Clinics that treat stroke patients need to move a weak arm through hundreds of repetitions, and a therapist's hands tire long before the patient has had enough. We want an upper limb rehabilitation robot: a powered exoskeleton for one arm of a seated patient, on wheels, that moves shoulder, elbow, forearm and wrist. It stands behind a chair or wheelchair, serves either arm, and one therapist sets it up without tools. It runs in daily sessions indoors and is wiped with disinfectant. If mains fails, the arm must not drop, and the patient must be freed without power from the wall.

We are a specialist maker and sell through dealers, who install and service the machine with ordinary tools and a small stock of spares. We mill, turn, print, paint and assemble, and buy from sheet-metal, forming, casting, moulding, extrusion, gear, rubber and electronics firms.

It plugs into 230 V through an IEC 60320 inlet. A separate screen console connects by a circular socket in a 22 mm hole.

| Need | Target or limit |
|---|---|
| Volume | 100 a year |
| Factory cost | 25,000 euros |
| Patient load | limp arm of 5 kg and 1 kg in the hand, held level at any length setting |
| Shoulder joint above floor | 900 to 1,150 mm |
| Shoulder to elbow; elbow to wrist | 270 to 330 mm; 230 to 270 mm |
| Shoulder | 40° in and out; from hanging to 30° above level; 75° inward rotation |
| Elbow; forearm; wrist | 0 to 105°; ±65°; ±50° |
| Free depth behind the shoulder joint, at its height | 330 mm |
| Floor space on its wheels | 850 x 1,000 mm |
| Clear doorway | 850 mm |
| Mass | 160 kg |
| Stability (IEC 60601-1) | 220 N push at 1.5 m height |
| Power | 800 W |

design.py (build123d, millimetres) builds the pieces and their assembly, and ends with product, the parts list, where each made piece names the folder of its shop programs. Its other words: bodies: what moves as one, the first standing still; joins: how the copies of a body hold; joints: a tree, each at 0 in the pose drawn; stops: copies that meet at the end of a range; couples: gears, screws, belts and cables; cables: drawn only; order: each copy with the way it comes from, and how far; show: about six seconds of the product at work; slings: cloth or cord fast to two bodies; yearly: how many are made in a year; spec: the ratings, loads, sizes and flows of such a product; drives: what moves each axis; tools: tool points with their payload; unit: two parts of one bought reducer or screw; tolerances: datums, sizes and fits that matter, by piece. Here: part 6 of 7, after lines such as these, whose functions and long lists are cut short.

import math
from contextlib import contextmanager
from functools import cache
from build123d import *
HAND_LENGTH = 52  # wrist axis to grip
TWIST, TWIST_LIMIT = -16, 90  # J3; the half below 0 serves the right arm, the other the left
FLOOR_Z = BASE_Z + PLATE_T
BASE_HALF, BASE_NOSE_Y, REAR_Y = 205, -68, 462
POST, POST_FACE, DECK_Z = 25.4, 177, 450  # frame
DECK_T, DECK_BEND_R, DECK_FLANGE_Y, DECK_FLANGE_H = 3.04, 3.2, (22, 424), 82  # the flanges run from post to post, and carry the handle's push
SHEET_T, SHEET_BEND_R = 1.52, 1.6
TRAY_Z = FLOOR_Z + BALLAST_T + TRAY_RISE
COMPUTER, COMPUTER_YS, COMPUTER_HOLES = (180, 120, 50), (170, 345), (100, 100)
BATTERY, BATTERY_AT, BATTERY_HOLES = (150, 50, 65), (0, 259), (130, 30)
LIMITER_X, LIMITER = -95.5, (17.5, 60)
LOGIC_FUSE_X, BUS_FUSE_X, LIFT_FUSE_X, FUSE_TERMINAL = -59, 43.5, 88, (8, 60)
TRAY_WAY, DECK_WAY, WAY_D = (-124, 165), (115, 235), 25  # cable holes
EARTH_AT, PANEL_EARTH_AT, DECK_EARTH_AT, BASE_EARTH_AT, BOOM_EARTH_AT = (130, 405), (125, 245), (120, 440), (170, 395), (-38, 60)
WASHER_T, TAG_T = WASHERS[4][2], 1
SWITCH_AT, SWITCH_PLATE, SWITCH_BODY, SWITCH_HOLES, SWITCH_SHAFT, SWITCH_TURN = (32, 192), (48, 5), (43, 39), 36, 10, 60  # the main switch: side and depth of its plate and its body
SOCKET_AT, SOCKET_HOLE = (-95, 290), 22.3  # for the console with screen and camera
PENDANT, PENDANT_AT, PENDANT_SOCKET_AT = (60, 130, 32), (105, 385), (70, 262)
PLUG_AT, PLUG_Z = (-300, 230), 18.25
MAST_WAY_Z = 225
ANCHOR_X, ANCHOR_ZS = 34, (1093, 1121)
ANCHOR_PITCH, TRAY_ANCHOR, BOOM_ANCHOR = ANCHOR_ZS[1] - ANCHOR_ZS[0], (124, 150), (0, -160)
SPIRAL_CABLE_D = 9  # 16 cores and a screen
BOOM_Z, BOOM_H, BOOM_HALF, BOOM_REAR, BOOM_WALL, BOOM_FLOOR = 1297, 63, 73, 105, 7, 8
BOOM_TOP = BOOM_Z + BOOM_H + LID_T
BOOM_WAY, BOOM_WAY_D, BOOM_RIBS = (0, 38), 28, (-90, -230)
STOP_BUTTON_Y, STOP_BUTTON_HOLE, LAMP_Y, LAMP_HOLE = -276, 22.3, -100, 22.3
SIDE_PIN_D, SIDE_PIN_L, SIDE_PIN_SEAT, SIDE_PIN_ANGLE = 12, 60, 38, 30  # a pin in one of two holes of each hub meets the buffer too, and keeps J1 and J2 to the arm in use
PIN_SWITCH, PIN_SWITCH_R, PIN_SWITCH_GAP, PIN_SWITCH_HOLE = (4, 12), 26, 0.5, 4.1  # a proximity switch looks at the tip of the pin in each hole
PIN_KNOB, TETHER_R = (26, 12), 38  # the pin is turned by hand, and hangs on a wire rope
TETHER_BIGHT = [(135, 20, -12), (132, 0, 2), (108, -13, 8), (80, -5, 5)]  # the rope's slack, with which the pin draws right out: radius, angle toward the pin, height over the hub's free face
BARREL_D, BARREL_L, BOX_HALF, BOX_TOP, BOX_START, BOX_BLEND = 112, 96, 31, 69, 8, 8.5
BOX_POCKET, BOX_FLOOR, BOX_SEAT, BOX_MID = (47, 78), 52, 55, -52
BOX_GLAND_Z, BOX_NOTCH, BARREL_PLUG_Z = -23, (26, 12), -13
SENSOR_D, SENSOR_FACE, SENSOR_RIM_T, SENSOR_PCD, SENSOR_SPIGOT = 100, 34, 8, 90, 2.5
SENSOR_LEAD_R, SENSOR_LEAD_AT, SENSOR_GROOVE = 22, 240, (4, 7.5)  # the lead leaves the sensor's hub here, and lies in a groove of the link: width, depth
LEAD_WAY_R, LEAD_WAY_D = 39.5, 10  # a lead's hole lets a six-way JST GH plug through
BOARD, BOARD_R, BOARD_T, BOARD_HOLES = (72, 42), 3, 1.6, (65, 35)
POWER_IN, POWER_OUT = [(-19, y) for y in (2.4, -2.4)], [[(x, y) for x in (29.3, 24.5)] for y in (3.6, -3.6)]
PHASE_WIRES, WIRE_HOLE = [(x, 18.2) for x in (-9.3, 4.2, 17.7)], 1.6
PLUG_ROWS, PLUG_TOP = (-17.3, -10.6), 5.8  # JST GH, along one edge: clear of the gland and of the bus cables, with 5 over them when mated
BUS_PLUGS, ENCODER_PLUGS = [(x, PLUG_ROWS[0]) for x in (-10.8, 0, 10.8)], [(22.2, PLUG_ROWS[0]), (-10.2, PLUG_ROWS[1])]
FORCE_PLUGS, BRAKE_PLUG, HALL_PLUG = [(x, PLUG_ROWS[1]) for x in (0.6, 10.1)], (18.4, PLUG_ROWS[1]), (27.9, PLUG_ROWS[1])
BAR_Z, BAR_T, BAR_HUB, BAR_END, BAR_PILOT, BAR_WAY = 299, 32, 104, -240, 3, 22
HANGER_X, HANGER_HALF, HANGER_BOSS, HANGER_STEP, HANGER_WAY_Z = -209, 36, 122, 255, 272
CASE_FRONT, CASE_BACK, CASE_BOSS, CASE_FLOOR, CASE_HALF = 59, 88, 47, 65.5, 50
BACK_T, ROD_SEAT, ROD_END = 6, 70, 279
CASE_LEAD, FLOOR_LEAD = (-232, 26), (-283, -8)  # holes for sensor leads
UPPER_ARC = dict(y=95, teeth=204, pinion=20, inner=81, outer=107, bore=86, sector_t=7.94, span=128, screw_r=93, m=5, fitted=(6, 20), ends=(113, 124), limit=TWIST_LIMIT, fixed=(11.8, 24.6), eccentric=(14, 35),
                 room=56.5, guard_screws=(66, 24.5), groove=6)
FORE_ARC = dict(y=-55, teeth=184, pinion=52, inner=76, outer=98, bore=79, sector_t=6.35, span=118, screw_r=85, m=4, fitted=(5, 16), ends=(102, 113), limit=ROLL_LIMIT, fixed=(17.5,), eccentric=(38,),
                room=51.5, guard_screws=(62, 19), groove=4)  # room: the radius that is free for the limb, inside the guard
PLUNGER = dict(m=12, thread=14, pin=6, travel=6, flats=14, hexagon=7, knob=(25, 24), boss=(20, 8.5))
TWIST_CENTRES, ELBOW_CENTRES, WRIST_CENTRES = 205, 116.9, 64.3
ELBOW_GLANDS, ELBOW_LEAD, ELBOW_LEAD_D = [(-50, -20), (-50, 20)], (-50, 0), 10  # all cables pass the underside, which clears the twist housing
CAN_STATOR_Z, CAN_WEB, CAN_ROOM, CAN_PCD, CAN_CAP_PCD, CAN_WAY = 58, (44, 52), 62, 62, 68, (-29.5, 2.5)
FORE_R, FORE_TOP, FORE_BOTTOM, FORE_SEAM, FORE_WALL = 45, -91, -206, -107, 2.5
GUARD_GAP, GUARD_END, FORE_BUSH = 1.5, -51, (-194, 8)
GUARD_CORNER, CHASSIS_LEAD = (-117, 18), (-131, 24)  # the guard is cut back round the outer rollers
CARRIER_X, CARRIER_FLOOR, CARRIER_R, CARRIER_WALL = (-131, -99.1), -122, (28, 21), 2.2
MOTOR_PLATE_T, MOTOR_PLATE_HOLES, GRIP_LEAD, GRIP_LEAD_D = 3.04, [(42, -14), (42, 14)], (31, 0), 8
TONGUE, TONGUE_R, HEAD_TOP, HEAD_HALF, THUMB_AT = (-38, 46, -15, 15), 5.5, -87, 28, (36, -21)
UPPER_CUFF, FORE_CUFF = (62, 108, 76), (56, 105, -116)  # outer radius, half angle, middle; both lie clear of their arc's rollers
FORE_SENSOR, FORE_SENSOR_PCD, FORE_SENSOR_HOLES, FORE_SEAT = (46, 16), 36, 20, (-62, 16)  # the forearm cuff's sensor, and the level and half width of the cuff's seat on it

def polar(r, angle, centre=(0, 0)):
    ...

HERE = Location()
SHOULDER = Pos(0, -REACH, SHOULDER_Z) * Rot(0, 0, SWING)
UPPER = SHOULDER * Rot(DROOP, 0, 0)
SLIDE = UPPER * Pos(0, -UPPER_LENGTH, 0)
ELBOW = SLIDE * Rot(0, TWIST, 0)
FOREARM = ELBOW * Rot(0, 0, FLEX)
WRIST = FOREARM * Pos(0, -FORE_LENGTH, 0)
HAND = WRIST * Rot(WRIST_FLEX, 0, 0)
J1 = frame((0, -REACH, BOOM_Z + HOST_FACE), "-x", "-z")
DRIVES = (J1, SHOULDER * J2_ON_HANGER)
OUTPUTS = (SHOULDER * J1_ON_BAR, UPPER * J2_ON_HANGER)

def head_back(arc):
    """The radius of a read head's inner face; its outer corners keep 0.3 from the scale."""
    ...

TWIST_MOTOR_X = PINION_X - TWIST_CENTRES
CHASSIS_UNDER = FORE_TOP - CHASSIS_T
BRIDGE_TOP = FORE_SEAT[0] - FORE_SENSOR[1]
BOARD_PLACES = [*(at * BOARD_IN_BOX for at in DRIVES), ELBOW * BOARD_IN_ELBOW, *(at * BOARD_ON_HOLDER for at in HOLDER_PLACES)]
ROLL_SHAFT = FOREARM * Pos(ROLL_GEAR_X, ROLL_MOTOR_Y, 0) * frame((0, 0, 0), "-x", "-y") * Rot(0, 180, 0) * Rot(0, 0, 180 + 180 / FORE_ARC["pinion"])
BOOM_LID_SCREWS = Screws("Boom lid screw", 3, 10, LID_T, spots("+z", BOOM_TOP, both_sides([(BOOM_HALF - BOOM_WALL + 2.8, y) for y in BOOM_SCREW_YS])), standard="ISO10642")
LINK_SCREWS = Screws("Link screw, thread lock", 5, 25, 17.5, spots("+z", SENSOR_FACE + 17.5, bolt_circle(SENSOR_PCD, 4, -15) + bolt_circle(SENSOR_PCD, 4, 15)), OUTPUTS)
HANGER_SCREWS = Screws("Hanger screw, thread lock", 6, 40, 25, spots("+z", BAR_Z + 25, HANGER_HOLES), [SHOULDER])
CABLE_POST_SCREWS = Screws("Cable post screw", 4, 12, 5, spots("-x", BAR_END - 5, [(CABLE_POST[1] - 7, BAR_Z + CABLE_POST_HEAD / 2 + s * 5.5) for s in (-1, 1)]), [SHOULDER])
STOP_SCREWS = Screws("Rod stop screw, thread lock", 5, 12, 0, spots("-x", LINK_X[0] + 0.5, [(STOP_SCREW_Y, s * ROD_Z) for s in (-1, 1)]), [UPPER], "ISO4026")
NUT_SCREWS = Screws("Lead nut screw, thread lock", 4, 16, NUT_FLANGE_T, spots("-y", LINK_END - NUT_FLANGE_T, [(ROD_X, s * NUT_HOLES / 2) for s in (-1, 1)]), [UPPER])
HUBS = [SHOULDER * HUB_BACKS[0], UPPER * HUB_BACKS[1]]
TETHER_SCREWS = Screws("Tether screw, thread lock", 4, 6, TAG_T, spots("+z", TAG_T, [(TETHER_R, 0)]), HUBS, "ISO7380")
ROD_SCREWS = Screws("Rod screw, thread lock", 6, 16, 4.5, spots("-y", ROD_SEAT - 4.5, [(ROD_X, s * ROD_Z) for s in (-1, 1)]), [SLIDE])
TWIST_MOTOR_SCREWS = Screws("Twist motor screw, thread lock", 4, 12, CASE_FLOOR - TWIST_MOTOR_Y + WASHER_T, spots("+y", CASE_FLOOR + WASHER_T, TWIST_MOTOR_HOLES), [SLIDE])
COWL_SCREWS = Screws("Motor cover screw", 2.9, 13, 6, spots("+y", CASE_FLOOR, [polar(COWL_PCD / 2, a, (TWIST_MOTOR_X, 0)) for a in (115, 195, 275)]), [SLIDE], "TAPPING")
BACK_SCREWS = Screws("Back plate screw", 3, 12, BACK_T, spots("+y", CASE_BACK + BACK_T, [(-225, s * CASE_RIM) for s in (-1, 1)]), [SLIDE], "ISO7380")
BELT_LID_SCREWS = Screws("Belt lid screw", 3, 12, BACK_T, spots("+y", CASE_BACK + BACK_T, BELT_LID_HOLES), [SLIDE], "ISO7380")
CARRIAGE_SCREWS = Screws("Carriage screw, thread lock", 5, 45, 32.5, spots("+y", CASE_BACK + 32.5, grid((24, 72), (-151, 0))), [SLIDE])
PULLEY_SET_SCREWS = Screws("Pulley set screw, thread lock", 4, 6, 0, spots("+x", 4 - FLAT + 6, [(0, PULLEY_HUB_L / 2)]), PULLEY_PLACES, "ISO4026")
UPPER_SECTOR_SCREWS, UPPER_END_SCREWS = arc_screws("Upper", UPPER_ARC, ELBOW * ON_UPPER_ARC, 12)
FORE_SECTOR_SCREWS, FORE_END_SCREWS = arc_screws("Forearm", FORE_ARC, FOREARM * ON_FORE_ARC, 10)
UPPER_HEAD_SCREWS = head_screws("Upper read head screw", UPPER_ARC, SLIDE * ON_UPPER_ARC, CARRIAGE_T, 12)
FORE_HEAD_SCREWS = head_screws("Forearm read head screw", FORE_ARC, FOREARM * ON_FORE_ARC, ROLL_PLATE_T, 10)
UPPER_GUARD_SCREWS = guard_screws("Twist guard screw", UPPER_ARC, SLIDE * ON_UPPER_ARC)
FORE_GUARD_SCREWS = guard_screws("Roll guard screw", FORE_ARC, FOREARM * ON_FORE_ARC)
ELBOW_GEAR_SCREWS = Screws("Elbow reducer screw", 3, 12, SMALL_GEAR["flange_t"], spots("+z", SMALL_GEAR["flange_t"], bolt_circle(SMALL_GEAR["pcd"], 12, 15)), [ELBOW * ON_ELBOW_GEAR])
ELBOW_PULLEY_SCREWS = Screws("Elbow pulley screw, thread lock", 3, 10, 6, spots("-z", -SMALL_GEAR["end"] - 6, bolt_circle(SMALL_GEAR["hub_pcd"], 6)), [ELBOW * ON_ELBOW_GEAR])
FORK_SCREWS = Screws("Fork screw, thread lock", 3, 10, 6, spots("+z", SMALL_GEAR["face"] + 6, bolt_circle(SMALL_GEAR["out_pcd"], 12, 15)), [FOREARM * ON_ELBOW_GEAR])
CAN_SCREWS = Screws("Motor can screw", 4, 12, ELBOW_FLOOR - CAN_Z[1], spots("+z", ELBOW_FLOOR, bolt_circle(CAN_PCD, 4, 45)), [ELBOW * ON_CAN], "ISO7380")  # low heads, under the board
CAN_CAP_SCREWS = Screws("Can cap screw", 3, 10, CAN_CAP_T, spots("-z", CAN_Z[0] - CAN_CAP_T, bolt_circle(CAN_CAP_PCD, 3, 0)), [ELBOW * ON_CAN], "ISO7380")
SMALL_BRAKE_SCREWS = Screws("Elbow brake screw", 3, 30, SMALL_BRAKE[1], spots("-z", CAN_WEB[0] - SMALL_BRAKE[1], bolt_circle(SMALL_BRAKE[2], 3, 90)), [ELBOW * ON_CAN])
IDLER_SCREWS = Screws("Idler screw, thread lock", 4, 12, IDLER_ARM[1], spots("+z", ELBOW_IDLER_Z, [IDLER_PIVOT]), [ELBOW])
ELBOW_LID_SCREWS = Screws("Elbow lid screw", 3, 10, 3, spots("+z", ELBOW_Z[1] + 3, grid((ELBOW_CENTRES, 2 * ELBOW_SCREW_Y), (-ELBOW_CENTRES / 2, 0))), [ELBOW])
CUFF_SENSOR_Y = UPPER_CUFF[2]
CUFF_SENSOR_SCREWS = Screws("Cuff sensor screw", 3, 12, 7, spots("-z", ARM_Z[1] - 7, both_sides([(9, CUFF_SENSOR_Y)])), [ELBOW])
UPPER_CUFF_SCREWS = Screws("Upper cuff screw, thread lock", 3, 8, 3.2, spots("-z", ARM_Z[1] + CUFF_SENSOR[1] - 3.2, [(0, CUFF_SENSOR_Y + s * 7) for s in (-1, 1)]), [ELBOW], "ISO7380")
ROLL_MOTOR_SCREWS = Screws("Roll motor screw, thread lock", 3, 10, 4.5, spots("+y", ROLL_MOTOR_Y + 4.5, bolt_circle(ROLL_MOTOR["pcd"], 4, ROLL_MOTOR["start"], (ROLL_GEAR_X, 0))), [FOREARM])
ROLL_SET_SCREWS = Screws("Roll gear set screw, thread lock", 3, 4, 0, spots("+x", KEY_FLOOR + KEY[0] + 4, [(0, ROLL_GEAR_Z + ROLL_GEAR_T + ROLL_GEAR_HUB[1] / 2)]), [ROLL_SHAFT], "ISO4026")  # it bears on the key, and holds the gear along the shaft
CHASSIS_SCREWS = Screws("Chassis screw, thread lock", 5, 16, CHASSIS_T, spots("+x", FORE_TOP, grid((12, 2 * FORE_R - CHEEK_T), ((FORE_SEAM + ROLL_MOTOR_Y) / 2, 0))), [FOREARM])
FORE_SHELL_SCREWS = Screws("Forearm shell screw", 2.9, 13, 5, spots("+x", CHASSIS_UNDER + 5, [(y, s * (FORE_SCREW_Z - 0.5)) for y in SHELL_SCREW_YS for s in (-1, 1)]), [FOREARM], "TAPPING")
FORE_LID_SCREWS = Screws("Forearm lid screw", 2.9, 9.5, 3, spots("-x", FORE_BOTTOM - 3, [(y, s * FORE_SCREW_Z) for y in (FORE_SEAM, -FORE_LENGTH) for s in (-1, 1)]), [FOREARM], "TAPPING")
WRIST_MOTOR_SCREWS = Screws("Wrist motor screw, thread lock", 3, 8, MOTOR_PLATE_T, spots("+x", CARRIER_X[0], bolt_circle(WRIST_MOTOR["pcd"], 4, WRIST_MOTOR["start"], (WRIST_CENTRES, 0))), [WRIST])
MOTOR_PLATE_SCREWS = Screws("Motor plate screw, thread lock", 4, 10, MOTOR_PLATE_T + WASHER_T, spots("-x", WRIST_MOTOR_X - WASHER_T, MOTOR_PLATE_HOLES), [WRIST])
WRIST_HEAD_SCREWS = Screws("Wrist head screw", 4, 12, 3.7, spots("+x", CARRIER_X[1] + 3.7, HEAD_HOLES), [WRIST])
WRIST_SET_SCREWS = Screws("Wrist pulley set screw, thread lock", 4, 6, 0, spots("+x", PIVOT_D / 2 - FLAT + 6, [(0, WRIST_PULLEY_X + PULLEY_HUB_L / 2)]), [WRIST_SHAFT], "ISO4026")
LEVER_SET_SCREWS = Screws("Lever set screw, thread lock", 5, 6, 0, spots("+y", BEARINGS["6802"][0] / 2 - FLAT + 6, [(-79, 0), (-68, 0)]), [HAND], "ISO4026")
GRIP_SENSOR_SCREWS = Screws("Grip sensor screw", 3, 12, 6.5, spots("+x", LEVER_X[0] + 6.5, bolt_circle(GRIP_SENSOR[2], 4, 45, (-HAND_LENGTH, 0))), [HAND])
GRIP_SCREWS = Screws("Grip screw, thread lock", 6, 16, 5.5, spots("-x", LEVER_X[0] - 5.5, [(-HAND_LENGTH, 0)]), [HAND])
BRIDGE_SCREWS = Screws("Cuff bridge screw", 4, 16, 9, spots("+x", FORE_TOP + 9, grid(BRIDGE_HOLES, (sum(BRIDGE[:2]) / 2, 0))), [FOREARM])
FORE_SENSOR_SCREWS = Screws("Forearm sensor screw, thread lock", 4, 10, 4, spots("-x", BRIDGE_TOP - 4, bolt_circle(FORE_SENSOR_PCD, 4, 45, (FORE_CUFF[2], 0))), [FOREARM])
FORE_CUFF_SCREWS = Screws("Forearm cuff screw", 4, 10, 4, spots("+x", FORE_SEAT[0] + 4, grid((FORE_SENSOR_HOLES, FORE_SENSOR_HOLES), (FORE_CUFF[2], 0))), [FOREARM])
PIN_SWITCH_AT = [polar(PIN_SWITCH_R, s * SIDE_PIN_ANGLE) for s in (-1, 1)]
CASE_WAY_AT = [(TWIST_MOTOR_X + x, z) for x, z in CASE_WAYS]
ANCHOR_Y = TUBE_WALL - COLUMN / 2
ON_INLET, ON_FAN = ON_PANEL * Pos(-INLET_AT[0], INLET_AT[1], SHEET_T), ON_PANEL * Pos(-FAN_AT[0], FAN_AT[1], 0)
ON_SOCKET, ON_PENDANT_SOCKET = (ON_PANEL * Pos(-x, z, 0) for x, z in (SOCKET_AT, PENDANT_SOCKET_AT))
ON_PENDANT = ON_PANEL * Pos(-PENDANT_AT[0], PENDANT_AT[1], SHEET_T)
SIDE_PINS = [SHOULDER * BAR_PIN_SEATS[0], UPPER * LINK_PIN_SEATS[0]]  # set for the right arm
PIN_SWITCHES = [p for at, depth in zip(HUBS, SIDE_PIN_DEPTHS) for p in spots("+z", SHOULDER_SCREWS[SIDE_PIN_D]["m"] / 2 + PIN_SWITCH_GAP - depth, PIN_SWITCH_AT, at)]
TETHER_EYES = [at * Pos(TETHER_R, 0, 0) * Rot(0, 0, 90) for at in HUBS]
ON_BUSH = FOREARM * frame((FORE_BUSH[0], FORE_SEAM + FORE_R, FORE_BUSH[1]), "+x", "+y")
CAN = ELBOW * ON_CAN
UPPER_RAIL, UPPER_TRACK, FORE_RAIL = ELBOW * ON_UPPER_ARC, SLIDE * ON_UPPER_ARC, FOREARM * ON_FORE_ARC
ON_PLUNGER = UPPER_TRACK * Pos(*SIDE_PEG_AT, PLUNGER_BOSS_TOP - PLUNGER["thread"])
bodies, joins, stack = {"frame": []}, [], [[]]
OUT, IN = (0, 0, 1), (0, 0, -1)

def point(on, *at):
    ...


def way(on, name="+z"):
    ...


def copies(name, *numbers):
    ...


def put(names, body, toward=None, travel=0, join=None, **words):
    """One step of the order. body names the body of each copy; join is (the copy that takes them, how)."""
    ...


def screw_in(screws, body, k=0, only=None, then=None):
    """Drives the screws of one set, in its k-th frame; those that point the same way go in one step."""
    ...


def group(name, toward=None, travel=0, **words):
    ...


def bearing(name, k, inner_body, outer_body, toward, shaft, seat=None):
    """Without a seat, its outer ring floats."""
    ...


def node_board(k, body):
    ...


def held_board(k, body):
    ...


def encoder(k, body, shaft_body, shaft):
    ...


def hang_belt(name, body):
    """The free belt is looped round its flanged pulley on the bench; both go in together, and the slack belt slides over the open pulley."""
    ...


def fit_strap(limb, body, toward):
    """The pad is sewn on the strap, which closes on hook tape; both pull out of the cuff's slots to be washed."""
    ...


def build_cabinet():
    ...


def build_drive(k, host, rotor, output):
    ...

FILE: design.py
def build_shoulder():
    build_drive(1, "column", "swing rotor", "shoulder")
    with group("boom lid", OUT, 120):
        put("Boom lid-1", "column")
        put(["Emergency stop-1", "Emergency stop head-1"], "column", OUT, 60)
        put("Pilot lamp-1", "column", OUT, 40)
        put(["Emergency stop nut-1", "Pilot lamp nut-1"], "column", IN, 60)
    screw_in(BOOM_LID_SCREWS, "column")
    put("Swing buffer-1", "column", IN, 30)
    put("Shoulder bar-1", "shoulder", IN, 60)
    screw_in(LINK_SCREWS, "shoulder", 0)
    put(copies("Hanger dowel", 1, 2), "shoulder", IN, 30, ("Shoulder bar-1", "press"))
    put("Hanger-1", "shoulder", IN, 30)
    screw_in(HANGER_SCREWS, "shoulder")
    put("Cable grip-1", "shoulder", way(SHOULDER, "+x"), 30, ("Hanger-1", "press"))
    put("Cable post-1", "shoulder", way(SHOULDER, "-x"), 30)
    screw_in(CABLE_POST_SCREWS, "shoulder")
    put("Elevation buffer-1", "shoulder", way(SHOULDER, "+x"), 30)
    build_drive(2, "shoulder", "elevation rotor", "upper link")
    with group("upper link", way(UPPER, "+x"), 40):
        put("Upper link-1", "upper link")
        for pair in ((1, 2), (3, 4)):
            put(copies("Rod bush", *pair), "upper link", way(UPPER, "-y"), 110, ("Upper link-1", "press"))
        put("Lead nut-1", "upper link", way(UPPER, "-y"), 30)
        screw_in(NUT_SCREWS, "upper link")
    screw_in(LINK_SCREWS, "upper link", 1)
    for k, (hub, link, body) in enumerate((("Shoulder bar-1", "shoulder", "swing side pin"), ("Upper link-1", "upper link", "elevation side pin")), 1):
        put(f"Side pin-{k}", body, way(SIDE_PINS[k - 1]), 60)
        put(f"Side pin knob-{k}", body, way(SIDE_PINS[k - 1]), 20, (f"Side pin-{k}", "press"))
        put(copies("Side pin switch", 2 * k - 1, 2 * k), link, way(HUBS[k - 1]), 40, (hub, "glue"))
        put(f"Tether eye-{k}", link, way(HUBS[k - 1]), 20)
        screw_in(TETHER_SCREWS, link, k - 1)


def build_arc(name, joint, on, carriage_body, arc_body, sector_screws, head_screws, guard_screws, roller_numbers, pin_numbers, drawn_at=0, pegs=()):
    """Guard and rollers onto the carriage; the arc is turned in from its end, and then closed by its stop pins."""
    put(f"{joint} carriage-1", carriage_body)
    put(f"{joint} encoder head-1", carriage_body, way(on, "-z"), 30)
    screw_in(head_screws, carriage_body)
    put(f"{joint} guard-1", carriage_body, way(on, "-z"), 40)
    screw_in(guard_screws, carriage_body)
    for k in roller_numbers:
        for kind in ("Fixed", "Eccentric"):
            put([f"{kind} roller stud-{k}", f"{kind} roller-{k}"], carriage_body, way(on, "-z"), 40)
    put(copies("Roller nut", *roller_numbers), carriage_body, way(on), 40)
    with group(f"{name.lower()} arc", way(on, "-z"), 40, turn={"at": point(on), "axis": way(on), "angle": 180 - drawn_at}):
        put(f"{name} arc rail-1", arc_body)
        put(f"{name} gear sector-1", arc_body, way(on), 20)
        put([*copies("Sector dowel", *pin_numbers), *pegs], arc_body, way(on), 30, (f"{name} gear sector-1", "press"))
        screw_in(sector_screws, arc_body)
        put(f"{joint} encoder scale-1", arc_body, way(on), 20, (f"{name} gear sector-1", "glue"))
    put(copies("Arc stop pin", *pin_numbers), arc_body, way(on), 40, (f"{name} gear sector-1", "press"))


def build_upper_arm():
    body, back, front = "upper slide", way(SLIDE, "+y"), way(SLIDE, "-y")
    with group("twist drive", front, 200):
        put("Twist housing-1", body)
        with group("twist motor", front, 50):
            put(["Twist gearmotor-1", "Twist gearmotor shaft-1"], [body, "twist motor"])
            put("Pulley 16T-1", "twist motor", back, 40)
            screw_in(PULLEY_SET_SCREWS, "twist motor", 1)
        put(copies("Slot washer", 1, 2, 3, 4), body, back, 40)
        screw_in(TWIST_MOTOR_SCREWS, body)
        held_board(1, body)
        put("Motor cover-1", body, front, 120)
        screw_in(COWL_SCREWS, body)
        bearing("Shaft bearing", 1, "twist pinion", body, back, "Twist pinion-1", "Twist housing-1")
        with group("back plate", back, 50):
            put("Back plate-1", body)
            bearing("Shaft bearing", 2, "twist pinion", body, front, "Twist pinion-1", "Back plate-1")
            put("Twist pinion-1", "twist pinion", back, 50)
            put("Pulley 18T-1", "twist pinion", front, 40)
            screw_in(PULLEY_SET_SCREWS, "twist pinion", 0)
            hang_belt("Twist belt-1", body)
            put("Back plate grommet-1", body, back, 20, ("Back plate-1", "snap"))
        screw_in(BACK_SCREWS, body)
        with group("belt lid", back, 30):
            put("Belt lid-1", body)
            put(copies("Cable gland", 3, 4), body, back, 20)
        screw_in(BELT_LID_SCREWS, body)
        put(copies("Guide rod", 1, 2), body, back, 50)
        screw_in(ROD_SCREWS, body)
        for k, toward in ((1, back), (2, front)):
            put([f"Thrust bearing-{k}", f"Thrust bearing race-{k}"], [body, "hand wheel"], toward, 200)
        put("Lead screw-1", "hand wheel", back, 240)
        put("Hand wheel-1", "hand wheel", front, 120)
        put("Hand wheel pin-1", "hand wheel", way(SLIDE, "+x"), 120, ("Hand wheel-1", "press"))
        joins.append(["Hand wheel pin-1", "Lead screw-1", "press"])
        with group("twist guide", path=[[6.5 * v for v in way(SLIDE, "+x")], [200 * v for v in back]]):
            build_arc("Upper", "Twist", UPPER_TRACK, body, "elbow", UPPER_SECTOR_SCREWS, UPPER_HEAD_SCREWS, UPPER_GUARD_SCREWS, (1, 2, 3, 4), (1, 2), TWIST, ["Side peg-1"])
            put(["Side plunger body-1", "Side plunger-1"], [body, "twist side plunger"], back, 40)
        put(copies("Carriage dowel", 1, 2), body, back, 60, ("Twist housing-1", "press"))
        screw_in(CARRIAGE_SCREWS, body)
    screw_in(STOP_SCREWS, "upper link")

def build_elbow():
    body, up, down = "elbow", way(ELBOW), way(ELBOW, "-z")
    with group("elbow drive", way(ELBOW, "-y"), 120):
        put("Elbow housing-1", body)
        put([f"Elbow reducer {part}-1" for part in ("housing", "output", "input")], [body, "fork", "elbow input"], down, 60)
        screw_in(ELBOW_GEAR_SCREWS, body)
        put("Pulley 40T-1", "elbow input", up, 30)
        screw_in(ELBOW_PULLEY_SCREWS, "elbow input")
        put("Elbow wave washer-1", body, down, 60)
        with group("elbow motor", down, 80):
            put("Motor can-1", body)
            bearing("Shaft bearing", 3, "elbow motor", body, up, "Elbow motor shaft-1", "Motor can-1")
            put(["Elbow stator-1", "Elbow winding-1"], body, up, 40)
            joins.append(["Elbow stator-1", "Motor can-1", "glue"])
            with group("elbow rotor", up, 80):
                put("Elbow motor shaft-1", "elbow motor")
                put("Elbow rotor-1", "elbow motor", up, 80, ("Elbow motor shaft-1", "glue"))
            bearing("Shaft bearing", 4, "elbow motor", body, up, "Elbow motor shaft-1")
            put(["Elbow brake-1", "Elbow brake disc-1"], [body, "elbow motor"], down, 50)
            screw_in(SMALL_BRAKE_SCREWS, body)
            encoder(1, body, "elbow motor", "Elbow motor shaft-1")
            put("Can cap-1", body, down, 20)
            screw_in(CAN_CAP_SCREWS, body)
        screw_in(CAN_SCREWS, body)
        put(copies("Elbow buffer", 1, 2), body, down, 40)
        put(copies("Cable gland", 5, 6), body, down, 90)
        put("Elbow grommet-1", body, down, 90, ("Elbow housing-1", "snap"))
        node_board(3, body)
        with group("elbow belt", up, 30):
            put("Pulley 30T-1", "elbow motor")
            hang_belt("Elbow belt-1", body)
        screw_in(PULLEY_SET_SCREWS, "elbow motor", 3)
        with group("idler", up, 30):
            put("Idler arm-1", body)
            put(["Idler stud-1", "Idler roller-1"], body, up, 20)
        screw_in(IDLER_SCREWS, body)
        put("Elbow lid-1", body, up, 30)
        screw_in(ELBOW_LID_SCREWS, body)
        put("Upper fork-1", "fork", down, 100)
        screw_in(FORK_SCREWS, "fork")
    screw_in(UPPER_END_SCREWS[0], body)
    with group("lower arm", way(ELBOW, "-y"), 200):
        put("Lower elbow arm-1", body)
        bearing("Pivot bearing", 1, "fork", body, up, "Elbow pivot-1", "Lower elbow arm-1")
        with group("lower fork", up, 40):
            put("Lower fork-1", "fork")
            put("Elbow pivot-1", "fork", up, 40, ("Lower fork-1", "press"))
        encoder(2, body, "fork", "Elbow pivot-1")
    screw_in(UPPER_END_SCREWS[1], body)
    with group("upper cuff", way(ELBOW, "+x"), 170):
        put("Upper cuff-1", body)
        put("Upper cuff sensor-1", body, down, 20)
        screw_in(UPPER_CUFF_SCREWS, body)
    screw_in(CUFF_SENSOR_SCREWS, body)
    fit_strap("Upper", body, way(ELBOW, "+y"))


def build_forearm():
    body, up, down = "forearm", way(FOREARM, "+x"), way(FOREARM, "-x")
    with group("roll guide", way(FOREARM, "-y"), 150):
        build_arc("Forearm", "Roll", FORE_RAIL, body, "fork", FORE_SECTOR_SCREWS, FORE_HEAD_SCREWS, FORE_GUARD_SCREWS, (5, 6), (3, 4))
        put("Roll gear-1", "roll gear", down, 90)
        with group("roll motor", way(FOREARM, "-y"), 50):
            put(["Roll gearmotor-1", "Roll gearmotor shaft-1"], [body, "roll gear"])
            put("Roll gear key-1", "roll gear", way(ROLL_SHAFT, "+x"), 20, ("Roll gearmotor shaft-1", "press"))
        screw_in(ROLL_MOTOR_SCREWS, body)
        screw_in(ROLL_SET_SCREWS, "roll gear")
    for screws in FORE_END_SCREWS:
        screw_in(screws, "fork")
    with group("forearm", way(FOREARM, "-y"), 100):
        put("Forearm chassis-1", body)
        held_board(2, body)
        held_board(3, body)
        with group("wrist", down, 130):
            put("Wrist carrier-1", "wrist")
            with group("wrist motor", down, 50):
                put("Wrist motor plate-1", "wrist")
                put(["Wrist gearmotor-1", "Wrist gearmotor shaft-1"], ["wrist", "wrist motor"], down, 50)
                screw_in(WRIST_MOTOR_SCREWS, "wrist")
                put("Pulley 16T-2", "wrist motor", up, 40)
                screw_in(PULLEY_SET_SCREWS, "wrist motor", 2)
            put(copies("Slot washer", 5, 6), "wrist", down, 100)
            screw_in(MOTOR_PLATE_SCREWS, "wrist", then=[[90 * v for v in down]])
            bearing("Pivot bearing", 2, "hand", "wrist", up, "Wrist shaft-1", "Wrist carrier-1")
            with group("wrist shaft", up, 50):
                put("Wrist shaft-1", "hand")
                put("Pulley 28T-1", "hand", up, 70)
                screw_in(WRIST_SET_SCREWS, "hand")
                bearing("Pivot bearing", 3, "hand", "wrist", up, "Wrist shaft-1")  # on the bench, with the shaft's lower shoulder on the anvil
                hang_belt("Wrist belt-1", "wrist")
            encoder(3, "wrist", "hand", "Wrist shaft-1")
        put("Wrist shim-1", "wrist", up, 50)
        put("Wrist head-1", "wrist", up, 50)
        screw_in(WRIST_HEAD_SCREWS, "wrist")
        put("Lead sleeve-1", "wrist", up, 60, ("Wrist head-1", "press"))
        put("Thumb screw-1", "thumb screw", up, 30)
        put("Plate grommet-3", body, up, 40, ("Forearm chassis-1", "press"))
        put("Bellows-1", body, up, 40, ("Forearm chassis-1", "glue"))
        joins.append(["Bellows-1", "Wrist head-1", "glue"])
    for n, place in enumerate(CHASSIS_SCREWS.places, 1):  # each comes in from its side, under the roller's nut
        put(f"{CHASSIS_SCREWS.name}-{n}", body, path=[[(CHASSIS_SCREWS.length + 4) * v for v in up], [math.copysign(30, place.position.Z) * v for v in way(FOREARM, "+z")]])
    with group("forearm shell", down, 130):
        put("Forearm shell-1", body)
        put("Strain relief bush-1", body, way(ON_BUSH), 30, ("Forearm shell-1", "snap"))
    screw_in(FORE_SHELL_SCREWS, body)
    put("Forearm lid-1", body, down, 30)
    screw_in(FORE_LID_SCREWS, body)
    with group("cuff bridge", up, 60):
        put("Cuff bridge-1", body)
        put("Forearm cuff sensor-1", body, up, 20)
        screw_in(FORE_SENSOR_SCREWS, body)
    screw_in(BRIDGE_SCREWS, body)
    put("Forearm cuff-1", body, up, 130)
    screw_in(FORE_CUFF_SCREWS, body)
    fit_strap("Forearm", body, way(FOREARM, "-y"))
    with group("grip", up, 60):
        put("Hand lever-1", "hand")
        put("Grip sensor-1", "hand", down, 30)
        screw_in(GRIP_SENSOR_SCREWS, "hand")
        put("Grip core-1", "hand", up, 30)
        screw_in(GRIP_SCREWS, "hand")
        put("Grip sleeve-1", "hand", up, 130, ("Grip core-1", "press"))
    screw_in(LEVER_SET_SCREWS, "hand")


for stage in (build_cabinet, build_shoulder, build_upper_arm, build_elbow, build_forearm):
    stage()

# ================================================================ Cables
GREY, DARK = "#a8aaa8 rubber", "#4a4c4c rubber"
BOARD_BODIES = ("column", "shoulder", "elbow", "upper slide", "forearm", "forearm")


def cable(d, finish, *runs):
    """Each run is (body, frame, point, ...); a point may end in the way that the cable takes there."""
    stations = [(body, point(on, *p[:3]), way(on, p[3]) if len(p) > 3 else None) for body, on, *points in runs for p in points]
    through = []
    for k, (body, at, heading) in enumerate(stations):
        before, after = (Vector(stations[min(max(n, 0), len(stations) - 1)][1]) for n in (k - 1, k + 1))
        mean = sum(((b - a).normalized() for a, b in ((before, Vector(at)), (Vector(at), after)) if a != b), Vector())
        through.append([body, at, heading or [round(v, 4) for v in mean.normalized()]])
    return {"d": d, "finish": finish, "through": through}


def twin(*runs, ends):
    """The two wires of a switch lie side by side; over the board they part, to the side chain's core that comes and to the one that goes on."""
    beside = lambda p, by: (p[0] + by, p[1] + by, *p[2:])
    return [cable(1.1, finish, *[(body, on, *[beside(p, by) for p in points]) for body, on, *points in runs], end) for finish, by, end in zip(("yellow rubber", "blue rubber"), (0.4, -0.4), ends)]


def cabinet(d, *points, finish="black rubber"):
    return cable(d, finish, ("frame", HERE, *points))


def into(k, place, *approach, level=PLUG_TOP):
    """The last run of a cable, over the k-th node board and down to a plug or pad."""
    return BOARD_BODIES[k - 1], BOARD_PLACES[k - 1], *approach, (*place, level)


def out_of(k, *leaving, pair=0, level=PLUG_TOP):
    """The first run of a bus cable that leaves the k-th node board."""
    return BOARD_BODIES[k - 1], BOARD_PLACES[k - 1], (*POWER_OUT[pair][1], level), *leaving


def bus_into(k, *approach):
    return into(k, (POWER_IN[0][0], 0), *approach)


def phases_into(k, *approach):
    return into(k, PHASE_WIRES[1], *approach, level=BOARD_T + 1)


def through_swing_drive(side):
    """From the swing board under the cap, down the centre tube, and along the bar through the hanger."""
    x = 3.6 * side
    return [out_of(1, pair=int(side > 0), level=7), ("column", J1, (x, 60, -86), (x, 40, -100.5, "-y"), (x, 22, -100.5, "-y"), (x, 0, -78.5, "+z")),
            ("shoulder", OUTPUTS[0], (x, 0, 20, "+z"), (x, 0, 66, "+z")),
            ("shoulder", SHOULDER, (-24, -x, 272 - x), (-70, x, 255 - x), (-130, x, 260 - x), (-200, x, HANGER_WAY_Z, "-x"), (BAR_END, x, HANGER_WAY_Z, "-x"))]


def drive_leads(k, host, output):
    """Motor, Hall sensors, brake, encoder and torque sensor of a shoulder drive to its board."""
    at = DRIVES[k - 1]
    round_end = lambda x: (x, 51, -94, "+y")
    return [cable(3, "black rubber", (host, at, (-1, 38, -55.5, "-z"), (-1, LEAD_WAY_R, -68, "-z"), (-6, LEAD_WAY_R, -78), (-10, 40, -86), round_end(-10)), phases_into(k, (34, 11, 8), (18, 14, 7))),
            cable(2, "blue rubber", (host, at, (1.5, 38, -55.5, "-z"), (1.5, LEAD_WAY_R, -68, "-z"), (5, LEAD_WAY_R, -78), (8, 40, -86), round_end(8.2)), into(k, HALL_PLUG, (38, -8.5, 6), (32, -10, 10))),
            cable(2, "red rubber", (host, at, (9, 30, -78, "-z"), (9, 33, -86), round_end(10.2)), into(k, BRAKE_PLUG, (38, -10.5, 8), (25, -11, 12))),
            cable(2, "grey rubber", (host, at, (12, 27, -83.6, "-z"), (11, 34, -92), round_end(11.8)), into(k, ENCODER_PLUGS[0], (37, -11.8, 7), (28, -15, 11.5))),
            cable(2, "grey rubber", (output, OUTPUTS[k - 1], *[(*polar(r, SENSOR_LEAD_AT), *rest) for r, *rest in ((SENSOR_LEAD_R, SENSOR_FACE - 1, "+z"), (14.4, 40.2), (6.8, 33, "-z"), (6.8, 20, "-z"))]),
                  (host, at, (2, -6.5, -88, "-z"), (6, 2, -98), (9.5, 30, -101, "+y"), (9.5, 52, -100)), into(k, FORCE_PLUGS[1], (36, -8.5, 11), (18, -8.5, 12.3)))]


def side_pin_leads(k, host, output):
    """The two switches of a hub, down the centre tube to the bus cable's side chains; and the wire rope of the hub's pin."""
    hub, leads = HUBS[k - 1], []
    for n, (x, y) in enumerate(PIN_SWITCH_AT):
        side = math.copysign(6.9, y)
        inner = (side > 0) == (k > 1)
        rear = [(0, 6.9, -87, "-z"), (-3, 14, -95), (-9.5, 32, -97.5, "+y"), (-9, 52, -97.5)] if inner else [(-1, -6.9, -88, "-z"), (-6, 2, -99), (-9.5, 30, -101.5, "+y"), (-11, 52, -100.5)]
        leads.extend(twin((output, PIN_SWITCHES[2 * k - 2 + n], (0, 0, PIN_SWITCH[1], "+z")), (output, hub, (x, y, 5, "+z"), (x / 2, (y + side) / 2, 16), (0, side, 4, "-z"), (0, side, -50, "-z")),
                          (host, DRIVES[k - 1], *rear), ends=(into(k, (POWER_IN[0][0], 6 + 6 * inner), (35, 11 - 2 * inner, 9.5, "-x"), (-8, 9 + 2 * inner, 12, "-x")),
                                                              into(k, (POWER_OUT[0][1][0] - 6 * inner, 9), (35, 10 - 2 * inner, 8.5, "-x")))))
    pin = ("swing side pin", "elevation side pin")[k - 1]
    return [*leads, cable(1.2, "grey plastic", (pin, SIDE_PINS[k - 1], (0, 0, SIDE_PIN_L + PIN_KNOB[1] + 4, "+z")), (output, hub, *[(*polar(r, -angle), z) for r, angle, z in TETHER_BIGHT]), (output, TETHER_EYES[k - 1], (0, -18, 2.5, "+y")))]


def into_twist_housing(dx):
    """From the twist carriage round the hand wheel, and through back plate and floor toward the board."""
    return [(x + dx, *rest) for x, *rest in ((-150, 130, 30), (-172, 130, 44), (-191, 121, 51), (-209, 112, 47), (-226, 109, 33), (CASE_LEAD[0] - 1, 98, CASE_LEAD[1], "-y"), (CASE_LEAD[0] - 1, 86, CASE_LEAD[1], "-y"),
                                             (-246, 71, 20), (-270, 71, 2), (FLOOR_LEAD[0] - 1, 63, FLOOR_LEAD[1], "-y"), (-282, 42, -3), (-280, 28, 3))]


def through_chassis(dy, dz):
    y, z = CHASSIS_LEAD[0] + dy, CHASSIS_LEAD[1] + dz
    return (FORE_TOP + 1, y, z, "-x"), (CHASSIS_UNDER - 1, y, z, "-x"), (-116, y - 1, z - 1)


FUSE_TOP = TRAY_Z + SHEET_T + 0.6 * FUSE_TERMINAL[1]
TRAY_TOP, SPIRAL_R, SPIRAL_Z, SPIRAL_TURNS = TRAY_Z + SHEET_T, 40, (330, 1020), 10
SPIRAL = [(*polar(SPIRAL_R, 90 + 90 * k), SPIRAL_Z[0] + (SPIRAL_Z[1] - SPIRAL_Z[0]) * k / (4 * SPIRAL_TURNS)) for k in range(4 * SPIRAL_TURNS + 1)]
ANCHOR_AT = (ANCHOR_X, ANCHOR_Y + 17)
BOOM_CLAMP_Z, ANCHOR_HALF, BATTERY_LEDGE = BOOM_Z + BOOM_FLOOR + 17, ANCHOR_PITCH / 2 + 8, DECK_Z + DECK_T + BATTERY[2] - 12
TO_TRAY_ANCHOR = [(TRAY_ANCHOR[0] + x, TRAY_ANCHOR[1] + y, TRAY_TOP + 26, "-z") for x, y in ((-5, -12), (-5, 0), (-5, 12), (5, 12))]
TWIST_WAYS = [(x, CASE_BACK + BACK_T + 22, z) for x, z in CASE_WAY_AT]
SWITCH_BACK, SWITCH_TOP = REAR_Y - SWITCH_BODY[1], SWITCH_AT[1] + SWITCH_BODY[0] / 2

# Supply rails
#   230 V AC, 4 A: cord, fused inlet, main switch, filter, inrush limiter (30 ohms: 11 A at most), isolating transformer, both supplies. Tray, rear panel, base, deck and boom each have their own earth screw.
#   48 V, 12.5 A: motor supply, two contactors in series, shunt regulator; by an electronic 8 A protector to the six node boards; by a 5 A fuse to the lift driver.
#   24 V, 6.5 A: logic supply, to both computers, the fan and the safety relay; through the battery, the main switch's third pole and a 1 A fuse to the pendant, the lamp and the boards.
#   Switched off, the battery feeds nothing. In a power cut it feeds these until it is switched off, or cuts itself off at 20 V.
#   On each board the higher of the two rails feeds the logic and, by a 0.5 A fuse, the brake, which is pulsed to 24 V.
# Bus cable: 48 V pair, 24 V core, run line, release line, two side chains, RS-485 pair, screen; up to the terminal block in the boom it also has earth, the stop button's two loops and the lamp's pair.
#   Board 1 has two outlets: one to board 2, and one to boards 4, 3, 5 and 6 in a row. The cabinet and board 6 close the RS-485 line with 120 ohms.
# Emergency stop: the button on the boom and the one on the pendant, which the patient holds in his sound hand, lie in series in both loops of the safety relay. It drops both contactors and the run line.
#   The run line carries 24 V through 1 k: if the relay drops it, a board pulls it down or a core breaks, every bridge shuts and every brake closes. The lift stands.
# Side stops: the switches at the right arm's holes of J1 and J2 lie in series in one chain, those at the left arm's in the other, and the J3 plunger's in both; they meet the bus cable at in-line plugs.
#   The safety relay closes only while the chain of the side that is chosen is whole. The therapist's key bridges it for a change of side, at 10 degrees a second and under the hold-to-run button.
# Freeing the patient: once the contactors have dropped, the therapist's key and the shrouded button together open the brake of the one joint that is chosen on the pendant, on the battery.
#   That board's three low-side switches short its motor meanwhile, so the arm is damped: J2 sinks at about 6 degrees a second under 70 N m, and stands when the button is let go.
# Lift: lift driver on the top-hat rail, its output limited to 24 V, with the actuator's Hall encoder and end switches.
# Node boards, each with a three-phase bridge, a brake output, Hall inputs, two RS-422 sockets for BiSS encoders and two force channels:
#   1 swing and 2 elevation: motor, brake, dual encoder, torque sensor.   4 upper arm rotation: gear motor with brake, arc encoder.
#   3 elbow: motor, brake, motor encoder, joint encoder, upper cuff sensor.   5 forearm rotation: gear motor with brake, arc encoder, forearm cuff sensor.
#   6 wrist: gear motor with brake, joint encoder, grip sensor.
cables = [
    cable(7, "black rubber", ("frame", ON_INLET, (0, -13.5, 48, "+z")), ("frame", HERE, (80, 570, 130), (20, 600, 50), (-30, 560, 3.5), (-60, 470, 3.5), (-111, 430, 3.5), (-167, 425, 3.5), (-232, 394, 3.5), (-277, 330, 3.5), (*PLUG_AT, PLUG_Z, "-y"))),
    cabinet(6, (95, 439.5, 196, "-y"), (95, 425, 197, "-y"), (70, 399, 199), (SWITCH_AT[0] + 12, SWITCH_BACK, 200, "+y")),  # inlet to the main switch
    cabinet(6, (SWITCH_AT[0] - 12, SWITCH_BACK, 200, "-y"), (-5, 380, 205), (-90, 330, 215), (-132, 230, 205), (-124, 170, TRAY_Z, "+z"), (-114, 186, 305), (0, 205, 355), (120, 240, 325), (122, 268, TRAY_TOP + 24, "-z")),  # and on to the filter
    cabinet(3, (102, 439.5, 178, "-y"), (125, 432, 200), (138, 436, 235, "+z"), (142, 420, 256), (140, 385, 252), (130, 372, 243), (130, 387, TRAY_TOP + 2.5, "+y"), finish="green rubber"),  # earth
    cabinet(3, (104, 439.5, 184, "-y"), (118, 432, 195), (125, 452, 212), (PANEL_EARTH_AT[0], REAR_Y - 2.5, PANEL_EARTH_AT[1] - 18, "+z"), finish="green rubber"),
    cabinet(3, (98, 439.5, 176, "-y"), (120, 412, 174), (156, 372, 164), (170, 352, 132), (BASE_EARTH_AT[0], BASE_EARTH_AT[1] - 18, FLOOR_Z + WASHER_T + 2.5, "+y"), finish="green rubber"),
    cabinet(3, (130, 387, TRAY_TOP + 2.5, "-y"), (132, 370, 258), (132, 380, 340), (124, 398, 425), (DECK_EARTH_AT[0], DECK_EARTH_AT[1] - 18, DECK_Z - 2.5, "+y"), finish="green rubber"),
    cabinet(3, (130, 387, TRAY_TOP + 2.5, "-y"), (134, 365, 250), (139, 240, 262), (132, 178, 285), TO_TRAY_ANCHOR[3], finish="green rubber"),  # to the bus cable's earth core
    cable(3, "green rubber", ("column", HERE, (-9, BOOM_ANCHOR[1] + 16, BOOM_CLAMP_Z - 6, "-x"), (-32, -126, 1326), (-38, -70, 1328), (-38, 10, 1314), (BOOM_EARTH_AT[0], BOOM_EARTH_AT[1] - 18, BOOM_Z + BOOM_FLOOR + WASHER_T + 2.5, "+y"))),
    cabinet(6, (46, 268, TRAY_TOP + 36, "+z"), (0, 245, 322), (-75, 200, 322), (LIMITER_X, 174, FUSE_TOP, "-z")),  # filter to the inrush limiter
    cabinet(6, (LIMITER_X, 110, FUSE_TOP, "+z"), (-102, 118, 312), (-116, 146, 308), (-120, 162, TRAY_Z, "-z"), (-105, 165, 190), (-76, 180, 180)),  # and on to the transformer
    cabinet(6, (-80, 232, 170), (-120, 215, 175), (-131, 170, 205), (-128, 162, TRAY_Z, "+z"), (-115, 200, 330), (0, 300, 345), (90, 335, 315), (106, 340, TRAY_TOP + 29, "-z")),  # transformer to motor supply
    cabinet(5, (106, 322, TRAY_TOP + 29, "+z"), (70, 300, 312), (24, 275, 295), (15, 268, TRAY_TOP + 18, "-z")),  # and on to the logic supply
    cabinet(6, (106, 385, TRAY_TOP + 29, "+z"), (70, 350, 345), (-10, 240, 355), (-32, 180, 330), (-32, 174, TRAY_TOP + 51.6, "-z"), finish="red rubber"),  # 48 V to the contactors
    cabinet(5, (-32, 110, TRAY_TOP + 51.6, "+z"), (-8, 108, 318), (16, 110, TRAY_TOP + 51.6, "-z"), finish="red rubber"),
    cabinet(5, (16, 174, TRAY_TOP + 51.6, "+z"), (55, 195, 322), (115, 212, 300), (126, 216, TRAY_TOP + 23, "-z"), finish="red rubber"),  # to the shunt regulator
    cabinet(4, (28, 174, TRAY_TOP + 51.6, "+z"), (36, 176, 312), (BUS_FUSE_X, 174, FUSE_TOP, "-z"), finish="red rubber"),  # to the bus fuse
    cabinet(4, (22, 178, TRAY_TOP + 51.6, "+z"), (55, 182, 325), (LIFT_FUSE_X, 174, FUSE_TOP, "-z"), finish="red rubber"),  # to the lift's fuse
    cabinet(4, (LIFT_FUSE_X, 110, FUSE_TOP, "+z"), (83, 108, 300), (76, 110, TRAY_TOP + 42, "-z"), finish="red rubber"),  # and on to the lift driver
    cabinet(4, (15, 215, TRAY_TOP + 18, "+z"), (-15, 200, 310), (-65, 180, 330), (-75, 174, TRAY_TOP + 66, "-z")),  # 24 V to the safety relay
    cabinet(4, (-75, 110, TRAY_TOP + 66, "+z"), (-58, 108, 325), (-42, 110, TRAY_TOP + 51.6, "-z")),  # to the contactors' coils
    cabinet(4, (15, 224, TRAY_TOP + 18, "+z"), (76, 228, 380), (110, 231, DECK_Z, "+z"), (104, 240, 510), (84, 248, 532), (70, 250, BATTERY_LEDGE, "-z")),  # 24 V to the battery
    cabinet(3, (70, 266, BATTERY_LEDGE, "+z"), (84, 260, 534), (106, 248, 508), (113, 241, DECK_Z, "-z"), (95, 300, 360), (52, 420, 292), (44, 442, 250), (SWITCH_AT[0] + 8, 442, SWITCH_TOP, "-z")),  # from it to the main switch
    cabinet(3, (SWITCH_AT[0] - 8, 442, SWITCH_TOP, "+z"), (16, 440, 262), (0, 412, 298), (-40, 250, 350), (-56, 186, 330), (LOGIC_FUSE_X, 174, FUSE_TOP, "-z")),  # and on to the logic fuse
    cabinet(5, (PENDANT_SOCKET_AT[0], REAR_Y + SHEET_T - 16, PENDANT_SOCKET_AT[1], "-y"), (66, 431, 284), (45, 395, 345), (-30, 260, 372), (-62, 192, 345), (-68, 174, TRAY_TOP + 66, "-z"), finish=GREY),  # pendant to the safety relay
    cable(5, DARK, ("frame", ON_PENDANT_SOCKET, (0, 0, SHEET_T + 52, "+z")), ("frame", HERE, (78, 538, 235), (105, 522, 205), (118, 492, 240), (108, 481, 290)), ("frame", ON_PENDANT, (0, -PENDANT[1] / 2, PENDANT[2] / 2, "+y"))),
    cabinet(3, (LOGIC_FUSE_X, 110, FUSE_TOP, "+z"), (-54, 106, 325), (0, 104, 345), (80, 118, 335), (114, 146, 300), TO_TRAY_ANCHOR[1]),  # and on to the bus cable
    cabinet(5, (BUS_FUSE_X, 110, FUSE_TOP, "+z"), (55, 108, 318), (100, 120, 315), TO_TRAY_ANCHOR[0], finish="red rubber"),  # 48 V to the bus cable
    cabinet(5, (-72, 174, TRAY_TOP + 66, "+z"), (-50, 186, 345), (40, 190, 350), (110, 170, 315), TO_TRAY_ANCHOR[2], finish=GREY),  # RS-485, run and release lines and stop loops to the bus cable
    cabinet(4, (-80, 174, TRAY_TOP + 66, "+z"), (0, 184, 345), (58, 178, 315), (66, 174, TRAY_TOP + 42, "-z"), finish=GREY),  # RS-485 to the lift driver
    cabinet(6, (SOCKET_AT[0], REAR_Y + SHEET_T - 16, SOCKET_AT[1], "-y"), (-104, 415, 315), (-122, 380, 380), (-112, 350, 420), (-COMPUTER[0] / 2, 345, DECK_Z - 25, "+x"), finish=GREY),  # console to the scene computer
    cabinet(5, (15, 232, TRAY_TOP + 18, "+z"), (80, 240, 380), (*DECK_WAY, DECK_Z, "+z"), (112, 215, 505), (90, 195, 520), (84, 190, DECK_Z + DECK_T + 38, "-z")),  # 24 V to the control computer
    cabinet(5, (15, 250, TRAY_TOP + 18, "+z"), (50, 290, 340), (80, 315, 380), (84, 320, DECK_Z - 38, "+z")),  # 24 V to the scene computer
    cabinet(5, (84, 170, DECK_Z + DECK_T + 38, "+z"), (100, 185, 530), (122, 225, 495), (121, 236, DECK_Z, "-z"), (112, 290, 385), (88, 340, 382), (84, 350, DECK_Z - 38, "+z"), finish=GREY),  # between the computers
    cabinet(2.5, (15, 280, TRAY_TOP + 18, "+z"), (20, 340, 300), (30, 420, 300), (36, 445, 305, "+z")),  # fan
    cabinet(5, (66, 110, TRAY_TOP + 42, "+z"), (58, 92, 305), (35, 80, 280), (12, 85, 245), (6, 61, MAST_WAY_Z - 4, "-y"), (26, 25, 215), (34, -10, 215), (15, -26, 215)),  # lift actuator
    cabinet(5, (84, 150, DECK_Z + DECK_T + 38, "+z"), (96, 160, 535), (116, 200, 520), (117, 229, DECK_Z, "-z"), (95, 208, 392), (0, 150, 375), (-62, 114, 352), (-80, 112, TRAY_TOP + 66, "-z"), finish=GREY),  # RS-485 and stop signal, through the deck's grommet
    cable(SPIRAL_CABLE_D, DARK, ("frame", HERE, (TRAY_ANCHOR[0], TRAY_ANCHOR[1] - ANCHOR_PITCH / 2 - 8, TRAY_TOP + 17, "-y"), (112, 96, 252), (75, 80, 225), (42, 92, 205), (8, 92, 215), (-3, 61, MAST_WAY_Z + 1.5, "-y"), (10, 34, 255), (22, 34, 305), *SPIRAL[:-12]),
          ("column", HERE, *SPIRAL[-12:], (-36, 10, 1035), (-12, -32, 1048), (22, -46, 1060), (*ANCHOR_AT, ANCHOR_ZS[0] - 8, "+z"), (*ANCHOR_AT, ANCHOR_ZS[1] + 8, "+z"), (36, 10, 1215), (*BOOM_WAY, BOOM_Z, "+z"),
           (14, 8, 1338), (24, -70, 1334), (16, -108, 1326), (BOOM_ANCHOR[0], BOOM_ANCHOR[1] + ANCHOR_HALF, BOOM_CLAMP_Z, "-y"))),  # spiral bus cable
    cable(7, DARK, ("column", HERE, (BOOM_ANCHOR[0], BOOM_ANCHOR[1] - ANCHOR_HALF, BOOM_CLAMP_Z, "-y"), (18, -222, 1333), (32, -274, 1344, "-y")),
          ("column", J1, (0, BOX_TOP + 42, BOX_GLAND_Z, "-y"), (0, BOX_SEAT + 4, BOX_GLAND_Z, "-y"))),  # on to the swing board
    cable(4, GREY, ("column", HERE, (-7, STOP_BUTTON_Y, 1325, "-x"), (-28, -256, 1330), (-30, -196, 1330), (-9, BOOM_ANCHOR[1] - 12, BOOM_CLAMP_Z, "+x"))),  # stop button
    cable(4, GREY, ("column", HERE, (0, LAMP_Y, BOOM_TOP - 28, "-z"), (-12, -114, 1318), (-26, -140, 1318), (-9, BOOM_ANCHOR[1] + 2, BOOM_CLAMP_Z, "+x"))),  # lamp
    cable(7, GREY, *through_swing_drive(-1), ("shoulder", SHOULDER, (-270, -3, 248), (-282, 0, 205), (-274, 0, 158)), ("shoulder", DRIVES[1], (0, BOX_TOP + 40, BOX_GLAND_Z, "-y"), (0, BOX_SEAT + 4, BOX_GLAND_Z, "-y"))),
    cable(7, DARK, *through_swing_drive(1), ("shoulder", SHOULDER, (-276, 2, 254), (-300, -14, 197), (-339, -11, 105), (-367, 6, 13), (-377, 16, -64)),
          ("upper slide", SLIDE, (-368, 248, -108), (-353, 197, -115), (-339, 149, -81), (TWIST_WAYS[0][0], 124, TWIST_WAYS[0][2], "-y"), (TWIST_WAYS[0][0], 50, TWIST_WAYS[0][2], "-y"), (-345, 32, -14), (-346, 24, 10), (-331, 20, 28)), bus_into(4, (-42, -21, 2), (-38, -8, 9), (-28, -3.6, 8.5))),

    cable(7, GREY, out_of(4, (4, 3.6, 10, "-x"), (-22, 3.6, 11, "-x"), (-36, 10, 11), (-42, 23, 0)), ("upper slide", SLIDE, (-284, 32, -16), (TWIST_WAYS[1][0], 52, TWIST_WAYS[1][2], "+y"), (*TWIST_WAYS[1], "+y"), (-280, 152, 2), (-268, 152, 60), (-272, 136, 112), (-250, 130, 141), (-210, 128, 137), (-156, 116, 104), (-126, 100, 92)),
          ("elbow", ELBOW, (-66, 62, 62), (-62, 57, 38), (-55, 39, 28), (*ELBOW_GLANDS[1], 54, "+z"), (*ELBOW_GLANDS[1], 90, "+z"), (-56, 19, 105), (-69, 17, 109)), bus_into(3)),
    cable(7, GREY, out_of(3, (23, 11, 15), (21, 24, 12)), ("elbow", ELBOW, (*ELBOW_GLANDS[0], 86, "-z"), (*ELBOW_GLANDS[0], 78, "-z"), (*ELBOW_GLANDS[0], 56, "-z"), (-57, -18, 5), (-64, -24, -50), (-78, -66, -70), (-88, -128, -36)),
          ("forearm", FOREARM, (FORE_BUSH[0], -20, FORE_BUSH[1] - 4), (FORE_BUSH[0], -52, FORE_BUSH[1], "-y"), (FORE_BUSH[0], -66, FORE_BUSH[1], "-y"), (-192, -102, 25), (-182, -140, 25)), bus_into(5, (-5, 8, 11))),
    *drive_leads(1, "column", "shoulder"),
    *drive_leads(2, "shoulder", "upper link"),
    *side_pin_leads(1, "column", "shoulder"),
    *side_pin_leads(2, "shoulder", "upper link"),
    cable(4, "black rubber", ("upper slide", SLIDE, (TWIST_MOTOR_X + 18, -36, -4), (TWIST_MOTOR_X + 30, -32, -4), (TWIST_MOTOR_X + 37, -22, 3)), phases_into(4, (11, 21, 4.5))),  # twist motor
    *[cable(2, finish, into(4, plug, (37.5, y, -7.5, "+z"), (38, y, 5), (plug[0] + 5, y, 11))) for finish, plug, y in (("blue rubber", HALL_PLUG, -11), ("red rubber", BRAKE_PLUG, -8))],  # its Hall sensors and brake
    cable(3, GREY, ("upper slide", SLIDE, (-head_back(UPPER_ARC), 111.5, 0, "+x"), (-62.5, 121, 0, "+y"), (-62.5, 125, 0, "+y"), (-72, 134.5, 0, "-x"), (-110, 132, 6), *into_twist_housing(0)),
          into(4, ENCODER_PLUGS[1], (-16, 20, 7), (-11, 8, 16), (-10, -5, 15))),  # arc encoder
    *twin(("upper slide", ON_PLUNGER, (0, PLUNGER["flats"] / 2, PLUNGER["thread"] + 3, "+y")), ("upper slide", SLIDE, (-96, 137, -6), (-112, 135, 4), *into_twist_housing(2.6)),
          ends=(into(4, (POWER_IN[0][0], 6), (-19, 20, 7), (-19, 12, 14)), into(4, (POWER_OUT[0][1][0], 9), (-18, 20, 7), (-12, 12, 15), (16, 9, 14)))),  # the side plunger's switch
    cable(3, "black rubber", ("elbow", CAN, (-21, 0, 76, "+z"), (-24, 0, 88, "+z"), (-14, 18, 98), (20, 22, 100)), phases_into(3, (-10, 6, 7))),  # elbow motor
    cable(2, "blue rubber", ("elbow", CAN, (-21, -3, 76, "+z"), (-23, -3, 88, "+z"), (-14, -18, 98), (10, -27, 101)), into(3, HALL_PLUG, (28, -18, 11))),  # its Hall sensors
    cable(2, "red rubber", ("elbow", CAN, (-23, -2, 28), (CAN_WAY[0], -CAN_WAY[1], 42, "+z"), (CAN_WAY[0], -CAN_WAY[1], 86, "+z"), (-18, -22, 94), (8, -23, 101)), into(3, BRAKE_PLUG, (19, -18, 13))),  # elbow brake
    cable(4, GREY, ("elbow", CAN, (-19, 0, 10), (-26.5, 2.5, 18), (-28.5, 2.5, 34), (*CAN_WAY, 46, "+z"), (*CAN_WAY, 86, "+z"), (-18, 22, 93), (4, 20, 103)), into(3, ENCODER_PLUGS[1], (-12, -20, 15))),  # motor encoder
    *[cable(d, GREY, ("elbow", ELBOW, *start, (-52, 88, -62 - n), (-78 - n, 86, -24), (-78 - n, 66, 6), (-69, 28, 10 - n), (-58, n, 30), (ELBOW_LEAD[0], n - 2, 64, "+z"), (ELBOW_LEAD[0], n - 2, 91, "+z")),
            into(3, plug, (2 - n, 21, 16), (plug[0] - 2, -4, 15)))
      for d, n, plug, start in ((2.5, 0, FORCE_PLUGS[0], [(-13, CUFF_SENSOR_Y, -65, "-x")]), (4, 3.3, ENCODER_PLUGS[0], [(0, 12, -84, "+y"), (-8, 55, -83), (-28, 80, -78)]))],  # upper cuff sensor and joint encoder
    cable(5, GREY, out_of(5, (15, -2, 13), (7, 14, 15), pair=1), ("forearm", FOREARM, (-168, -129, 12), (-168, -129, -12), (-166, -150, -26), (-160, -185, -26)), bus_into(6, (-8, -7, 13))),  # bus between the forearm's boards
    cable(3, "black rubber", ("forearm", FOREARM, (-195, -123.5, 0, "-y"), (-190, -131, 14)), phases_into(5, (16, 21, 9))),  # roll motor
    *[cable(2, finish, ("forearm", FOREARM, (x, -123.5, 0, "-y"), (x, -134, 14)), into(5, plug, (-x - 166, 6, 14), (plug[0] + 2, -4, 13))) for finish, plug, x in (("blue rubber", HALL_PLUG, -203), ("red rubber", BRAKE_PLUG, -200))],  # its Hall sensors and brake
    cable(2.5, GREY, ("forearm", FOREARM, (-head_back(FORE_ARC), -71.5, 0, "+x"), (-56.5, -80, 0, "-y"), (-58, -88, 4), (-66, -94, 20), (-72, -108, 29), (-76, -124, 27), *through_chassis(1.5, 0)),
          into(5, ENCODER_PLUGS[1], (-24, 22, 14.5), (-11, 0, 15))),  # arc encoder
    *[cable(2, GREY, ("forearm", FOREARM, (BRIDGE_TOP + 8, *polar(FORE_SENSOR[0] / 2, angle, (FORE_CUFF[2], 0))), *over, *through_chassis(-1.2, 1.2 * s)), into(5, plug, (-20, 22 + s, 14), (plug[0] - 4, 0, 15.5)))
      for s, plug, angle, over in ((1, FORCE_PLUGS[0], 175, [(-70, -147, 6), (-71, -149, 18), (-78, -138, 26)]), (-1, FORCE_PLUGS[1], 165, [(-70, -144, 9), (-72, -144, 18), (-79, -135, 23)]))],  # the cuff sensor's two channels
    cable(3, "black rubber", ("wrist", WRIST, (-206, WRIST_CENTRES - 17.5, 0, "-y"), (-190, 20, -8)), ("forearm", FOREARM, (-170, -262, -26)), phases_into(6, (5, 28, 7))),  # wrist motor
    cable(2, "red rubber", ("wrist", WRIST, (-209, WRIST_CENTRES - 17.5, 0, "-y"), (-197, 18, -8)), ("forearm", FOREARM, (-186, -262, -26)), into(6, BRAKE_PLUG, (24.5, 12, 11), (20.5, -4, 12))),  # its brake
    cable(2, "blue rubber", ("wrist", WRIST, (-212, WRIST_CENTRES - 17.5, 0, "-y"), (-204, 18, -8)), ("forearm", FOREARM, (-196, -262, -26)), into(6, HALL_PLUG, (34, 12, 11), (30, -4, 12))),  # its Hall sensors
    cable(4, GREY, ("wrist", WRIST, (-141, 0, 0, "-x"), (-158, -8, -10)), ("forearm", FOREARM, (-155, -268, -30)), into(6, ENCODER_PLUGS[1], (-6, 14, 14), (-9, -1, 15))),  # wrist encoder
    cable(2, GREY, ("hand", HAND, (-78, 23 - HAND_LENGTH, 0, "+y"), (-78, -20, -14)), ("wrist", WRIST, (-79, 2, -22), (-77, 20, -12), (-79, 29, -3), (HEAD_TOP, *GRIP_LEAD, "-x"), (CARRIER_X[0], *GRIP_LEAD, "-x"), (-144, 26, -6)),
          ("forearm", FOREARM, (-146, -262, -24)), into(6, FORCE_PLUGS[0], (-8, 18, 12), (-1, -2, 13))),  # grip sensor
]


# ================================================================ Pieces
SATIN, WHITE, BLACK = "#c4c2ba anodised aluminium", "#f0f0ec plastic", "black plastic"
ALUMINIUM, STEEL, HARD_STEEL = "aluminium 6061-T6", "mild steel S235", "steel C45"
